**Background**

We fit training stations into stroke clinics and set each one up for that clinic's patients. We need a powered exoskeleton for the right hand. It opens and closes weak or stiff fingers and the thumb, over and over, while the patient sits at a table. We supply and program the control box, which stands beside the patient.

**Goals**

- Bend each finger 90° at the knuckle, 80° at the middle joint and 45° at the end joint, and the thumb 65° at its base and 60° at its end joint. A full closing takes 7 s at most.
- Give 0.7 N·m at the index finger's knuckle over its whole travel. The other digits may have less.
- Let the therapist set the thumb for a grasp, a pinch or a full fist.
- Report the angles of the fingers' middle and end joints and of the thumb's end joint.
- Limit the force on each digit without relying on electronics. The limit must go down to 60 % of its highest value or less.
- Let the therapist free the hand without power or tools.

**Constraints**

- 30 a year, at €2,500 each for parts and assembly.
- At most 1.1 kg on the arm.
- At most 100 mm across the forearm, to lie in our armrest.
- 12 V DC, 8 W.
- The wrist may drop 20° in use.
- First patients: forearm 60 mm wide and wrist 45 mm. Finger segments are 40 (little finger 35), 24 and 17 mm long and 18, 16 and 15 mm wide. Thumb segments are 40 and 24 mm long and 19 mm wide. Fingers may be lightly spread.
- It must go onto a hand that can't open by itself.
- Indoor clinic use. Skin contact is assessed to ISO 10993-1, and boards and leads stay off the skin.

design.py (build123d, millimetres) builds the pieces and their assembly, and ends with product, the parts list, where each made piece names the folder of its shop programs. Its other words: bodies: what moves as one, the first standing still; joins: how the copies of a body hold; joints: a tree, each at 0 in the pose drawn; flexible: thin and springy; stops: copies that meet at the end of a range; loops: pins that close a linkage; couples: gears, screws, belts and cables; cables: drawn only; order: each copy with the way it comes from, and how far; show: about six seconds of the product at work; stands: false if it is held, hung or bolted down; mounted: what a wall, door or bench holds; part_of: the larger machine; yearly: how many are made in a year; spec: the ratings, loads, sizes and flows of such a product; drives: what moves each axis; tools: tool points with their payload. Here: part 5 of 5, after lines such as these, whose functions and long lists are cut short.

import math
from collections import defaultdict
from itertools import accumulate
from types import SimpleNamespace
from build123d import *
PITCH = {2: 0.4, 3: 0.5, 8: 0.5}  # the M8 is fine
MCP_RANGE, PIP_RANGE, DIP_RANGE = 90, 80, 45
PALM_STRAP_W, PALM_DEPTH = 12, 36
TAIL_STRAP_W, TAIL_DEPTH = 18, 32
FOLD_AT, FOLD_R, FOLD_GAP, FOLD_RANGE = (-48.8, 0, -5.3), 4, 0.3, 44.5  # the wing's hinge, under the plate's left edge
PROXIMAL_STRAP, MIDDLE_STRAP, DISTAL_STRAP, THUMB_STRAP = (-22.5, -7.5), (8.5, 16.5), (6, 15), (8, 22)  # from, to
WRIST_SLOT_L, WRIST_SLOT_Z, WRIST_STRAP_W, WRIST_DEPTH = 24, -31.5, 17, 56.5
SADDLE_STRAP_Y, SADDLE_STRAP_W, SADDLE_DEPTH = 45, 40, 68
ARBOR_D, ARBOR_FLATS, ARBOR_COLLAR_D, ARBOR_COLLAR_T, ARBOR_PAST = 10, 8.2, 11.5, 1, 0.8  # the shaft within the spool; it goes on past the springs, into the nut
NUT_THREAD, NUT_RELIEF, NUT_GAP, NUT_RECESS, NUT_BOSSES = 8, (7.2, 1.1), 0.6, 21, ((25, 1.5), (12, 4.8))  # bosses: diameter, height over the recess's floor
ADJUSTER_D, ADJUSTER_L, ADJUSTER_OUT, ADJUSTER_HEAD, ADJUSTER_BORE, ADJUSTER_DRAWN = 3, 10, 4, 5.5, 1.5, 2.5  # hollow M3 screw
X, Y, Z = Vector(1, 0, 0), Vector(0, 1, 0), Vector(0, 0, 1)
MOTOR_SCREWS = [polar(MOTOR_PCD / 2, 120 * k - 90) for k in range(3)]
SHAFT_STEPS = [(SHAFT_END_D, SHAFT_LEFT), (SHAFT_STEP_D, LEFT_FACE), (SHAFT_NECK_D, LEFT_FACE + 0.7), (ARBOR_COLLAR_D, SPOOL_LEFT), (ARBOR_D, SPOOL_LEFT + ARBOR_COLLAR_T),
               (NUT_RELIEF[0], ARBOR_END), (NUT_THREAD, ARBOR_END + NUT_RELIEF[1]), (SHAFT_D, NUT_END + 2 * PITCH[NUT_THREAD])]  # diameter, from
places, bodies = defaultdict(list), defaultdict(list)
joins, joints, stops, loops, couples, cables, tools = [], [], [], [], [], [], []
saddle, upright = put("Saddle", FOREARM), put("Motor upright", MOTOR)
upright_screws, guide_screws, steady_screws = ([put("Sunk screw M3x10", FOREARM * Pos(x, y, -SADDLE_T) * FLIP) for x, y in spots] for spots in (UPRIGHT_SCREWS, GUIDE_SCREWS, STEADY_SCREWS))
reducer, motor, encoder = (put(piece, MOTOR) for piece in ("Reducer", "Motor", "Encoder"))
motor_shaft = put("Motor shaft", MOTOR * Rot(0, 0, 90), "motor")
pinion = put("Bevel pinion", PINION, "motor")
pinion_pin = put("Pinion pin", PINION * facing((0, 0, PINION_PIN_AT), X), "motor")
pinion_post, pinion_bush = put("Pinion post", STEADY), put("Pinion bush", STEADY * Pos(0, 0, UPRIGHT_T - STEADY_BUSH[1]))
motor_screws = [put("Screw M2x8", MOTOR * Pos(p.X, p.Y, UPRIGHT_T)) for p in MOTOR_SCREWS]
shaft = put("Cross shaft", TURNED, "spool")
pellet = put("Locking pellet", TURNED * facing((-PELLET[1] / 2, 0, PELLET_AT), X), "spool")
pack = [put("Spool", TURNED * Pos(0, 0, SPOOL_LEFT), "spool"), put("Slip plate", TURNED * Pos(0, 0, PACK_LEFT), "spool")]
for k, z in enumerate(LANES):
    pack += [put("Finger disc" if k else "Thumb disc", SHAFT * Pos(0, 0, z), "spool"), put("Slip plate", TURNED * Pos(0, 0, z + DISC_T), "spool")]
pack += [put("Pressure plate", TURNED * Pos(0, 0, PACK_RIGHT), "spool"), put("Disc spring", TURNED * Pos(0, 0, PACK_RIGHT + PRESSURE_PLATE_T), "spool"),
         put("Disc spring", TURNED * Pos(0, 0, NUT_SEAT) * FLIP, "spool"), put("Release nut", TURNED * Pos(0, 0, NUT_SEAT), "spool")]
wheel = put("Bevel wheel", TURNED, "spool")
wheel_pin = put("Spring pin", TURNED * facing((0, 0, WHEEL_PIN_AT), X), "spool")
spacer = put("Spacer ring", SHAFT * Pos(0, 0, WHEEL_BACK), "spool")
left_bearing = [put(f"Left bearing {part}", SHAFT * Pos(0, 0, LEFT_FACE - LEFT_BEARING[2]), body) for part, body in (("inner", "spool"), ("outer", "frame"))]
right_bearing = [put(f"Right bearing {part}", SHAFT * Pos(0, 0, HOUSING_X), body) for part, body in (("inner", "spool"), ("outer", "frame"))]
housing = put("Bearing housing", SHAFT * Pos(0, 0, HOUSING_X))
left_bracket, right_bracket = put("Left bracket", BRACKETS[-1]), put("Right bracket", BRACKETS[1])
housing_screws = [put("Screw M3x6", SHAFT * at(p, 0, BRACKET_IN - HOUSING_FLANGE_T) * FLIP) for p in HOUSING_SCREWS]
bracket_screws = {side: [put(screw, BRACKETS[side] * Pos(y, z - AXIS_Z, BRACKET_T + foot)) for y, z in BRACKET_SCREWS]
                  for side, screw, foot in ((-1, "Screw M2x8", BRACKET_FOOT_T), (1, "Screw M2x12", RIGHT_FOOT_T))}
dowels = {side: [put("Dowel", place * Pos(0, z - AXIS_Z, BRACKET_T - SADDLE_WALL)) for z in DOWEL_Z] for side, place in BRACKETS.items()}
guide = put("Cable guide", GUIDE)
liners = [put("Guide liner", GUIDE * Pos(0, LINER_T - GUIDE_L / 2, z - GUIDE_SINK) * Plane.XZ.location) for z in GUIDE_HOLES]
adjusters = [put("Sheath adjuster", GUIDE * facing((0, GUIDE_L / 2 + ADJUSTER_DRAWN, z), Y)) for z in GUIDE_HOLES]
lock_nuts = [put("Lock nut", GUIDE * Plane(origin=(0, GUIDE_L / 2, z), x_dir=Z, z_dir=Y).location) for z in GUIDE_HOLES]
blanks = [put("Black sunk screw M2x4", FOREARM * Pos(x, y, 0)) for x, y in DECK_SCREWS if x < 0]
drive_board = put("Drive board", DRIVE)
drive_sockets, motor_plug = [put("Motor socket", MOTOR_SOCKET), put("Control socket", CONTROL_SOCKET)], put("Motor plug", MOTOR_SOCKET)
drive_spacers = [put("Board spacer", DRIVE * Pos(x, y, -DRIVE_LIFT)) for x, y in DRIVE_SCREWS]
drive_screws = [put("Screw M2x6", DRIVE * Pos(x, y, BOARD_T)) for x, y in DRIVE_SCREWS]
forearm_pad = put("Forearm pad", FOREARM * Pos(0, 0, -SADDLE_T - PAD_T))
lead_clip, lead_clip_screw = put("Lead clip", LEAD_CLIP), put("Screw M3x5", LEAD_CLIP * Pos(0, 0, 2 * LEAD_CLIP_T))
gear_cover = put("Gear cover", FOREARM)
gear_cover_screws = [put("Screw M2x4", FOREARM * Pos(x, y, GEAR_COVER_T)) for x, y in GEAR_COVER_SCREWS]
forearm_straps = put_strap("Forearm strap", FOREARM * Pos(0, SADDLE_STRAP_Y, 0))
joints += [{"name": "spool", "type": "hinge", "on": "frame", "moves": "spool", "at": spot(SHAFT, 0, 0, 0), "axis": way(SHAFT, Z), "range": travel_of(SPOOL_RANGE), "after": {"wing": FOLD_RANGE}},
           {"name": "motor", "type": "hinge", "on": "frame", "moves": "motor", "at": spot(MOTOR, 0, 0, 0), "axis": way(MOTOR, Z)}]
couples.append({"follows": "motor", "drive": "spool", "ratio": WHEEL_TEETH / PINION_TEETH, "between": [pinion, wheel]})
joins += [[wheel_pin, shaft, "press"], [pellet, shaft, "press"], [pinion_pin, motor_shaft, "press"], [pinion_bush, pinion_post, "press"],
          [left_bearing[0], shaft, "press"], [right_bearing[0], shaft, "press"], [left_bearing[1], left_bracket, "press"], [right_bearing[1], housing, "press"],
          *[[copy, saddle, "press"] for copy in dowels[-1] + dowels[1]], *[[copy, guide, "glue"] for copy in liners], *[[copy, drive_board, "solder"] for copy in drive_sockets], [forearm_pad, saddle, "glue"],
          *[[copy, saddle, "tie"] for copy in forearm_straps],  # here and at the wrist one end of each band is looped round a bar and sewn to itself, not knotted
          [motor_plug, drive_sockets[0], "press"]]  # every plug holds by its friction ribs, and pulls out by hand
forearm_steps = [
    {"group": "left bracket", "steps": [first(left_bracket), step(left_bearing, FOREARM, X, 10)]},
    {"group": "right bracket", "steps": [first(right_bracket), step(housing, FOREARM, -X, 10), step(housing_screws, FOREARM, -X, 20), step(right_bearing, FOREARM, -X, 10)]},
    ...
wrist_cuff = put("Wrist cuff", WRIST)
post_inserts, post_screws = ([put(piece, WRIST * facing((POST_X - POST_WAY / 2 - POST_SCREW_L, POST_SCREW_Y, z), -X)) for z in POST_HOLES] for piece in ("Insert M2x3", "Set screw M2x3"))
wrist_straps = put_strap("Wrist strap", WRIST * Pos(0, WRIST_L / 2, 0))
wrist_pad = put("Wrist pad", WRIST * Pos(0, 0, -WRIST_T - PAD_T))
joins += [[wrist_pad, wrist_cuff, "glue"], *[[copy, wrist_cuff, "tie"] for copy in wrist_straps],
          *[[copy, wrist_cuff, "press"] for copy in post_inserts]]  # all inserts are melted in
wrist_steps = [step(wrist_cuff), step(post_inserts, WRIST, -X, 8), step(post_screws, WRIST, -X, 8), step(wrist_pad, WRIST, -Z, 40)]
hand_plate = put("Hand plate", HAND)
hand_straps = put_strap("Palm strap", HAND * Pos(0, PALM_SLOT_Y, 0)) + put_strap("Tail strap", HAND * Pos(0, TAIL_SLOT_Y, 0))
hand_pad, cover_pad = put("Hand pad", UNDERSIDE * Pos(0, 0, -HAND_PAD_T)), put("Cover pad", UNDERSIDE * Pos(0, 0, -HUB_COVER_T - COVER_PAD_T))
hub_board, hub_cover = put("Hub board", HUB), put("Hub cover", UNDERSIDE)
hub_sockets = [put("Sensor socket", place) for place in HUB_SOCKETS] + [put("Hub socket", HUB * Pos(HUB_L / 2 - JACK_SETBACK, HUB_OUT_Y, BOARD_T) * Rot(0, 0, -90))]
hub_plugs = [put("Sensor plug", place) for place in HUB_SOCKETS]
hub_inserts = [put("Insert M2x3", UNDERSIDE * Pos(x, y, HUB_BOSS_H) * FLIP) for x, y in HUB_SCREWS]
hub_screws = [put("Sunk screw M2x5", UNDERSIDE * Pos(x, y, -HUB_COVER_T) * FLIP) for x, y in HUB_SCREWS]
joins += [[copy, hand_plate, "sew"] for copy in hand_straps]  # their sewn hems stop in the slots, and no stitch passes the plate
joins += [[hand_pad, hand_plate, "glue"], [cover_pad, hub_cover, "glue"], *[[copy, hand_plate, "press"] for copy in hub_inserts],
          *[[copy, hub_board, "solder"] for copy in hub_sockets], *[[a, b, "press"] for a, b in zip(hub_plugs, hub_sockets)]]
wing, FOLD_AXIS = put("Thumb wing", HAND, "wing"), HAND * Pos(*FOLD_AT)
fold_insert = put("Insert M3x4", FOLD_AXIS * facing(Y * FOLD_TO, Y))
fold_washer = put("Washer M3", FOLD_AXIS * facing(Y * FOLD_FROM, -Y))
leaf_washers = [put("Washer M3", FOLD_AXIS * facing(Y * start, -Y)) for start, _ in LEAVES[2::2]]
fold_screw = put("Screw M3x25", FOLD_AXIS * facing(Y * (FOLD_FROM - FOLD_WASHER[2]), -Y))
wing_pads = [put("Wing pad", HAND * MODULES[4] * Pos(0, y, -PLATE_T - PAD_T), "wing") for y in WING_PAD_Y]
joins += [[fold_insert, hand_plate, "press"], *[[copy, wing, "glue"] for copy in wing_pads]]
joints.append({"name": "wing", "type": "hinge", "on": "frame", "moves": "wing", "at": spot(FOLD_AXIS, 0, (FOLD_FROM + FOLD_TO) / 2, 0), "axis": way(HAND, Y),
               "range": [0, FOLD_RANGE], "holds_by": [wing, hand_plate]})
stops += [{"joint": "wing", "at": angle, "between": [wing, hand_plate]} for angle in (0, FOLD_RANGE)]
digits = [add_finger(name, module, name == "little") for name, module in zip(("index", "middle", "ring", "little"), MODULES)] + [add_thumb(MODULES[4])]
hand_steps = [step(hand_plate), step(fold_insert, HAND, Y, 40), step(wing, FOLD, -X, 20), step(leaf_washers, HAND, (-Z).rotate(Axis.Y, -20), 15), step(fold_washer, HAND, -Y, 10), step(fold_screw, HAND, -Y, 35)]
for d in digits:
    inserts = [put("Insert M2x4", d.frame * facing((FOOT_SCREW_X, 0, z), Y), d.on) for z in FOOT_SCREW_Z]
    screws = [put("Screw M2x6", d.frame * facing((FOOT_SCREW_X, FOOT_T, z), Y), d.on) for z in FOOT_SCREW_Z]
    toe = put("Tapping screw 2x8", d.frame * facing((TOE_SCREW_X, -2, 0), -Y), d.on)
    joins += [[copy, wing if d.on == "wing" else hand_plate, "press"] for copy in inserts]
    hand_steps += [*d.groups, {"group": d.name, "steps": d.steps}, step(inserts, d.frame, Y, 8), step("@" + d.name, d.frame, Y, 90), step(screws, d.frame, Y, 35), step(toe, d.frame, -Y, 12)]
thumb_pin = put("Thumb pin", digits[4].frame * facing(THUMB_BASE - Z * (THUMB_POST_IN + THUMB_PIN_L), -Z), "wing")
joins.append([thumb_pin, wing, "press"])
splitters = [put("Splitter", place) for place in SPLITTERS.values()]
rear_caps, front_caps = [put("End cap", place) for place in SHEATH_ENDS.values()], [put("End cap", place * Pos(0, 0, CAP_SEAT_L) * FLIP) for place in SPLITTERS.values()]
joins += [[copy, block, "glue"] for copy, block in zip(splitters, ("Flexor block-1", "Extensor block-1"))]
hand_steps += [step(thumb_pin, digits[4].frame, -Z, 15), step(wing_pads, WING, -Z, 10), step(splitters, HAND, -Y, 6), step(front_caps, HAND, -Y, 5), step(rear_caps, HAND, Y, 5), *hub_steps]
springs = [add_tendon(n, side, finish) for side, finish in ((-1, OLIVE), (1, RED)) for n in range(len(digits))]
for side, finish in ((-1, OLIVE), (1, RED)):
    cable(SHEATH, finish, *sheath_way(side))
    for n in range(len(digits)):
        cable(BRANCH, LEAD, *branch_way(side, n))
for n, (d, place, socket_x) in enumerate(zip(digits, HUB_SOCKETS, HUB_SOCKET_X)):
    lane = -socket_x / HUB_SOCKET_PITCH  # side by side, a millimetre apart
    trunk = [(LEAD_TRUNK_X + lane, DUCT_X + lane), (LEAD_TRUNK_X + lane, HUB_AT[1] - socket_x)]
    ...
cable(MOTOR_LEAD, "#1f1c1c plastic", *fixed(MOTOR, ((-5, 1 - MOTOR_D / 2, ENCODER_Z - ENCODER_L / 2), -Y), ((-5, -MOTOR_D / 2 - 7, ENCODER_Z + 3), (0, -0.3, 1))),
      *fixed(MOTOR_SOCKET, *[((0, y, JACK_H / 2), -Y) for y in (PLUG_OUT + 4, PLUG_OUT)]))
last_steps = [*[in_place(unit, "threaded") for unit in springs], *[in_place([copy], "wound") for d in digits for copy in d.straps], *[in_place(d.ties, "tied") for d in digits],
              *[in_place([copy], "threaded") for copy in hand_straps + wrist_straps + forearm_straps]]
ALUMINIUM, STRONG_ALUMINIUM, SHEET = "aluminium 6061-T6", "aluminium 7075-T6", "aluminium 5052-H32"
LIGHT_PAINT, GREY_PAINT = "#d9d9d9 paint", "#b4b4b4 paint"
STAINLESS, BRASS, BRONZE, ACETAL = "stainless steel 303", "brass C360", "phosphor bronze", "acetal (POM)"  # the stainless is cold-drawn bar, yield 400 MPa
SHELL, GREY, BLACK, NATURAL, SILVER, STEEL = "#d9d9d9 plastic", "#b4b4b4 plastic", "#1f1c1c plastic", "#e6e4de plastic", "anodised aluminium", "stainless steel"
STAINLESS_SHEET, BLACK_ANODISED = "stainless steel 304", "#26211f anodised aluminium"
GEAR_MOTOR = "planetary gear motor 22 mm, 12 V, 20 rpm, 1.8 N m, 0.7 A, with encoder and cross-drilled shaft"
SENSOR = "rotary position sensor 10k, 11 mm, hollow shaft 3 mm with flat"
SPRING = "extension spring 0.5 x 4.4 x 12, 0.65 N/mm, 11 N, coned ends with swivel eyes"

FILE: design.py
def made(folder, material, finish, **more):
    return {"folder": folder, "material": material, "finish": finish, **more}


def printed(folder, finish):
    return made(folder, "PA12", finish)


def strap(width):
    return {"bought": f"hook-and-loop strap {width:g} mm", "material": "fabric", "finish": "black fabric", "flexible": True}


def jst(name):
    return {"bought": f"JST {name}", "material": "PA6", "finish": NATURAL, "grams": 0.2}


def tapped(d, start, end):
    return {"male": False, "d": d, "pitch": PITCH[d], "from": [round(v, 3) for v in start], "to": [round(v, 3) for v in end]}


OPEN, PINCH, FIST, PINCH_FOLD = -20, 175, 315, 13
product = {
    "name": "Cable-driven hand rehabilitation exoskeleton",
    "yearly": 30,
    "pieces": {
        "Saddle": made("saddle", SHEET, LIGHT_PAINT),
        "Motor upright": made("motor_upright", ALUMINIUM, LIGHT_PAINT),
        "Pinion post": made("pinion_post", ALUMINIUM, LIGHT_PAINT),
        "Left bracket": made("left_bracket", STRONG_ALUMINIUM, GREY_PAINT),
        "Right bracket": made("right_bracket", STRONG_ALUMINIUM, GREY_PAINT),
        "Cable guide": made("cable_guide", STRONG_ALUMINIUM, GREY_PAINT),
        "Guide liner": printed("guide_liner", BLACK),
        "Gear cover": made("gear_cover", "polycarbonate", "clear plastic"),
        "Wrist cuff": printed("wrist_cuff", SHELL),
        "Hand plate": printed("hand_plate", "white plastic"),
        "Thumb wing": printed("thumb_wing", "white plastic"),

        "Cross shaft": made("cross_shaft", STAINLESS, STEEL, threads=[{**tapped(NUT_THREAD, Z * SHAFT_STEPS[-2][1], Z * SHAFT_STEPS[-1][1]), "male": True}]),
        "Spool": made("spool", ALUMINIUM, BLACK_ANODISED),
        "Release nut": made("release_nut", STRONG_ALUMINIUM, BLACK_ANODISED, threads=[tapped(NUT_THREAD, Z * ARBOR_PAST, Z * NUT_BOSSES[1][1])]),
        "Slip plate": made("slip_plate", STAINLESS_SHEET, "blackened steel"),
        "Pressure plate": made("pressure_plate", STAINLESS_SHEET, STEEL),
        "Finger disc": made("finger_disc", BRONZE, "bronze"),
        "Thumb disc": made("thumb_disc", BRONZE, "bronze"),
        "Bearing housing": made("bearing_housing", ALUMINIUM, "#5f7a4a anodised aluminium"),
        "Spacer ring": made("spacer_ring", STAINLESS, STEEL),
        "Sheath adjuster": made("sheath_adjuster", BRASS, "nickel", threads=[{**tapped(ADJUSTER_D, (0, 0, -1), (0, 0, -ADJUSTER_L)), "male": True}]),
        "Splitter": made("splitter", BRASS, "nickel"),
        "Digit base": printed("digit_base", "#808080 plastic"),
        "Cam plate": made("cam_plate", ALUMINIUM, SILVER),
        "Flexor block": printed("flexor_block", GREY),
        "Extensor block": printed("extensor_block", GREY),
        "Lever": made("lever", ALUMINIUM, SILVER),
        "Short lever": made("short_lever", ALUMINIUM, SILVER),
        "Carriage axle": made("carriage_axle", STAINLESS, STEEL),
        "Guide axle": made("guide_axle", STAINLESS, STEEL),
        "Cam roller": made("cam_roller", BRASS, "brass"),
        "Small pulley": made("small_pulley", ACETAL, NATURAL),
        "Pulley pin": made("pulley_pin", STAINLESS, STEEL),
        "Idler": made("idler", ACETAL, NATURAL),
        "Cable drum": made("cable_drum", STAINLESS, STEEL),
        "Link sheave": made("link_sheave", ACETAL, NATURAL),
        "Sheave pin": made("sheave_pin", STAINLESS, STEEL),
        "Crank": made("crank", ALUMINIUM, SILVER),
        "Thumb crank": made("thumb_crank", ALUMINIUM, SILVER),
        "Upper link": made("upper_link", ALUMINIUM, SILVER),
        "Push rod": made("push_rod", BRONZE, "nickel"),
        "Thumb link": made("thumb_link", BRONZE, "nickel"),
        "Aligning link": made("aligning_link", BRONZE, "nickel"),
        "Slider": made("slider", BRONZE, "bronze"),
        "Lever bush": made("lever_bush", BRASS, "brass"),
        "Crank bush": made("crank_bush", BRASS, "brass"),
        "Thumb pin": made("thumb_pin", STAINLESS, STEEL),
        "Link pin": made("link_pin", STAINLESS, STEEL),
        "Ear pin": made("ear_pin", STAINLESS, STEEL),
        "Lug pin": made("lug_pin", STAINLESS, STEEL),
        "Hinge pin": made("hinge_pin", STAINLESS, STEEL),
        "Crank axle": made("crank_axle", STAINLESS, STEEL),
        "Tip axle": made("tip_axle", STAINLESS, STEEL),
        "Link axle": made("link_axle", STAINLESS, STEEL),
        "Link collar": made("link_collar", STAINLESS, STEEL),
        "Tip link": printed("tip_link", GREY),
        "Proximal cuff": printed("proximal_cuff", GREY),
        "Short proximal cuff": printed("short_proximal_cuff", GREY),
        "Thumb proximal cuff": printed("thumb_proximal_cuff", GREY),
        "Middle cuff": printed("middle_cuff", GREY),
        "Distal cuff": printed("distal_cuff", GREY),
        "Thumb distal cuff": printed("thumb_distal_cuff", GREY),
        "Sensor board": made("sensor_board", "FR4", "#5b7ca6 plastic"),
        "Hub board": made("hub_board", "FR4", "#5b7ca6 plastic"),
        "Drive board": made("drive_board", "FR4", "#5b7ca6 plastic"),
        "Hub cover": printed("hub_cover", SHELL),
        "Hand pad": made("hand_pad", "foam", "white foam"),
        "Cover pad": made("cover_pad", "foam", "white foam"),
        "Cuff pad": made("cuff_pad", "foam", "white foam"),
        "Wing pad": made("wing_pad", "foam", "white foam"),
        "Forearm pad": made("forearm_pad", "foam", "white foam"),
        "Wrist pad": made("wrist_pad", "foam", "white foam"),
        "Reducer": {"bought": GEAR_MOTOR, "material": "stainless steel", "finish": "#9a9a9a paint", "grams": 68, "threads": [tapped(2, p, p - Z * 4) for p in MOTOR_SCREWS]},
        "Motor": {"bought": GEAR_MOTOR, "material": "steel", "finish": "#777777 paint", "grams": 82},
        "Encoder": {"bought": GEAR_MOTOR, "material": "PA6", "finish": BLACK, "grams": 9},
        "Motor shaft": {"bought": GEAR_MOTOR, "material": "hardened shaft steel", "finish": STEEL, "grams": 2},
        "Bevel wheel": {"bought": "bevel gear m0.8 36 teeth, hardened, bore 6, cross-drilled", "material": "steel C45", "finish": "chrome", "grams": 26},
        "Bevel pinion": {"bought": "bevel gear m0.8 18 teeth, hardened, bore 4, cross-drilled", "material": "steel C45", "finish": "chrome", "grams": 7},
        "Left bearing inner": {"bought": "BEARING 685"},
        "Left bearing outer": {"bought": "BEARING 685"},
        "Right bearing inner": {"bought": "BEARING 686"},
        "Right bearing outer": {"bought": "BEARING 686"},
        "Pinion bush": {"bought": "wrapped composite bush 4 x 5.5 x 4", "material": "mild steel strip with sintered bronze and PTFE lining", "finish": "tin-plated steel", "grams": 0.34},
        "Spring pin": {"bought": "slotted spring pin ISO 8752 2 x 16, heavy duty, 2.82 kN", "material": "spring steel", "finish": "oiled spring steel", "grams": 0.24, "flexible": True},
        "Pinion pin": {"bought": "slotted spring pin ISO 8752 1.5 x 8, heavy duty, 1.58 kN", "material": "spring steel", "finish": "oiled spring steel", "grams": 0.07, "flexible": True},
        "Disc spring": {"bought": "disc spring DIN 2093 C, 20 x 10.2 x 0.5, 254 N", "material": "spring steel 51CrV4", "finish": "phosphated, dark grey", "grams": 0.91, "flexible": True},
        "Locking pellet": {"bought": "nylon thread-locking pellet, 2 mm rod cut to 7.8", "material": "PA6", "finish": NATURAL, "grams": 0.03},
        "Angle sensor": {"bought": SENSOR, "material": "PBT-GF30", "finish": "#7690b4 plastic", "grams": 0.3},
        "Sensor rotor": {"bought": SENSOR, "material": "acetal (POM)", "finish": "#404040 plastic", "grams": 0.06},
        "Flexor spring": {"bought": SPRING, "material": "spring steel", "finish": "#56613c paint", "grams": 0.45, "flexible": True},
        "Extensor spring": {"bought": SPRING, "material": "spring steel", "finish": "#9c3a40 paint", "grams": 0.45, "flexible": True},
        "Swivel eye": {"bought": SPRING, "material": "spring steel", "finish": "nickel", "grams": 0.06},
        "End cap": {"bought": "bell-mouthed end cap for 2 mm coil sheath", "material": "stainless steel", "finish": STEEL, "grams": 0.26},
        "Ferrule": {"bought": "end ferrule for 1 mm tube", "material": "brass", "finish": "nickel", "grams": 0.05},
        "Forearm strap": strap(SADDLE_STRAP_W),
        "Forearm strap flap": strap(SADDLE_STRAP_W),
        "Wrist strap": strap(WRIST_STRAP_W),
        "Wrist strap flap": strap(WRIST_STRAP_W),
        "Tail strap": strap(TAIL_STRAP_W),
        "Tail strap flap": strap(TAIL_STRAP_W),
        "Palm strap": strap(PALM_STRAP_W),
        "Palm strap flap": strap(PALM_STRAP_W),
        "Proximal strap": strap(PROXIMAL_STRAP[1] - PROXIMAL_STRAP[0]),
        "Middle strap": strap(MIDDLE_STRAP[1] - MIDDLE_STRAP[0]),
        "Distal strap": strap(DISTAL_STRAP[1] - DISTAL_STRAP[0]),
        "Thumb proximal strap": strap(PROXIMAL_STRAP[1] - PROXIMAL_STRAP[0]),
        "Thumb strap": strap(THUMB_STRAP[1] - THUMB_STRAP[0]),
        "Tapping screw 1.6x5": {"bought": "TAPPING 1.6x5", "finish": STEEL},
        "Tapping screw 2x8": {"bought": "TAPPING 2x8", "finish": STEEL},
        "Tapping screw 2x14": {"bought": "TAPPING 2x14", "finish": STEEL},
        "Screw M2x4": {"bought": "ISO4762 M2x4", "finish": STEEL},
        "Screw M2x5": {"bought": "ISO4762 M2x5", "finish": STEEL},
        "Screw M2x6": {"bought": "ISO4762 M2x6", "finish": STEEL},
        "Screw M2x8": {"bought": "ISO4762 M2x8", "finish": STEEL},
        "Screw M2x12": {"bought": "ISO4762 M2x12", "finish": STEEL},
        "Screw M3x5": {"bought": "ISO4762 M3x5", "finish": STEEL},
        "Screw M3x6": {"bought": "ISO4762 M3x6", "finish": STEEL},
        "Screw M3x25": {"bought": "ISO4762 M3x25", "finish": STEEL},
        "Sunk screw M2x5": {"bought": "ISO10642 M2x5", "finish": STEEL},
        "Sunk screw M3x10": {"bought": "ISO10642 M3x10", "finish": STEEL},
        "Black sunk screw M2x4": {"bought": "ISO10642 M2x4", "finish": "blackened steel"},
        "Set screw M2x3": {"bought": "ISO4026 M2x3", "finish": STEEL},
        "Washer M2": {"bought": "ISO7089 M2", "finish": STEEL},
        "Washer M3": {"bought": "small washer ISO 7092 M3, 3.2 x 6 x 0.5", "material": "stainless steel", "finish": STEEL, "grams": 0.08},
        "Insert M2x3": {"bought": "INSERT M2x3"},
        "Insert M2x4": {"bought": "INSERT M2x4"},
        "Insert M3x4": {"bought": "INSERT M3x4"},
        "Sensor socket": jst("SM05B-SRSS-TB socket, 5 pins, 1 A"),
        "Sensor plug": jst("SHR-05V-S plug, 5 pins, 1 A"),
        "Hub socket": jst("SM07B-SRSS-TB socket, 7 pins, 1 A"),
        "Motor socket": jst("SM06B-SRSS-TB socket, 6 pins, 1 A"),
        "Motor plug": jst("SHR-06V-S plug, 6 pins, 1 A"),
        "Control socket": jst("SM08B-SRSS-TB socket, 8 pins, 1 A"),
        "Lock nut": {"bought": "ISO4035 M3", "finish": STEEL},
        "Dowel": {"bought": "ISO2338 3x8", "finish": STEEL},
        "Frame pin": {"bought": "ISO2338 2x10", "finish": STEEL},
        "Lead tie": {"bought": "waxed polyester lacing cord 0.8 mm", "material": "fabric", "finish": "#a8a8a8 fabric", "flexible": True},
        "Lead clip": {"bought": "nylon P-clip for 4 mm cable, M3", "material": "PA6", "finish": NATURAL, "grams": 0.25},
        "Board spacer": {"bought": "nylon spacer M2 x 2, outside 4", "material": "PA6", "finish": NATURAL, "grams": 0.02},
        "Clip": {"bought": "DIN6799 2.3"},
    },
    "bodies": dict(bodies),
    "joins": joins,
    "joints": joints,
    "stops": stops,
    "loops": loops,
    "couples": couples,
    # Supply: the control box (battery, controller, switch, latching stop button) stands apart and is left out; it plugs into the control socket and the hub socket.
    # 12 V, 1 A, from its battery through the stop button: control socket, 1 A fuse, DRV8871 bridge (limit 0.64 A, which is 3 N m at the spool), motor socket, motor lead, motor.
    # 3.3 V, 30 mA, from its regulator, live when stopped: control socket, motor lead, encoder (A and B go back the same way);
    #   hub socket, 16-channel multiplexer, a five-core lead to each digit, its angle sensors (13 in all, wired in a chain from the tip).
    # The box's cable is gripped by the P-clip, and parts there for the two sockets, which both lie open. There is no brake and no fan.
    # The sensors read the middle and end joints only, and no force limit rests on them: each digit's disc slips at 37 N (the thumb's at 41), or at what less the release nut is set to.
    # After a stop the reducer holds the spool; one turn of the release nut lets every line go.
    # Home is found before the hand goes in: the spool opens until the discs slip, with each carriage at the rear of its slot. The patient's two end positions are counted from there.
    # Against a stiff finger it opens 30 degrees past home, for the spring's 5.5 mm.
    # At friction 0.05 in the sheaths and 0.1 in the branch tubes, 30 N reach the index finger, 21 N the others and 16 N the thumb; at 0.15 in the tubes, 17 and 11 N.
    # The flexor's arms are 19 to 28 mm at a knuckle, 10 to 13 at a middle joint and 2 to 5 at an end joint; the extensor's 22 to 38, 8 to 11 and 5.
    # In any pose a finger's loop is between 1 mm too long and 10.3 mm too short; its two springs take up 16 mm, and give 11.
    "cables": cables,
    "drives": [{"joint": "spool", "by": [reducer, motor_shaft], "rated": 3, "peak": 3, "speed": 60}],
    "tools": tools,
    # Every screw in a metal thread gets threadlocker, but not the release nut, the adjusters, the wing's screw or the gear cover's two screws.
    # The gear cover's screws have a dry nylon patch instead, as threadlocker cracks polycarbonate.
    # Both rings of the left bearing get retaining compound, which cures with the brackets screwed on: the shaft then ties the two together.
    # The bores of all pulleys, idlers, sheaves and rollers, and the bevel teeth, get PTFE grease; the slip pack stays dry.
    # Lines are threaded, and replaced, with the caps out of their seats: each from its digit back through its tube and out of the splitter's open cup, and then all five through the sheath on one draw wire.
    # With the nut loose, each digit's pair is drawn at its pinch screw until the springs' coils are 16 mm long. The pressure plate is ground until, with the nut home, the discs slip at 33 to 37 N.
    "order": forearm_steps + wrist_steps + hand_steps + last_steps,
    # The wing is set for the exercise: right down for a grasp round an object, at PINCH_FOLD for a pinch of the tips, and right up for the empty fist.
    "show": [{"move": {"spool": spool, "wing": fold}, "seconds": seconds} for spool, fold, seconds in (
        (0, PINCH_FOLD, 0.4), (PINCH, PINCH_FOLD, 1.2), (OPEN, PINCH_FOLD, 1), (OPEN, FOLD_RANGE, 0.5), (FIST, FOLD_RANGE, 1.7), (0, FOLD_RANGE, 1.4), (0, 0, 0.5))],
    "stands": False,
    "mounted": [forearm_pad, wrist_pad, hand_pad],
    "part_of": "the wearer's forearm and hand",
    "spec": {"grams": 835, "volts": 12, "watts": 8,
             "work": [{"drive": "spool", "by": "motor", "out": "index knuckle", "travel": MCP_RANGE, "newtons": 700, "rated": 3000}]},
}
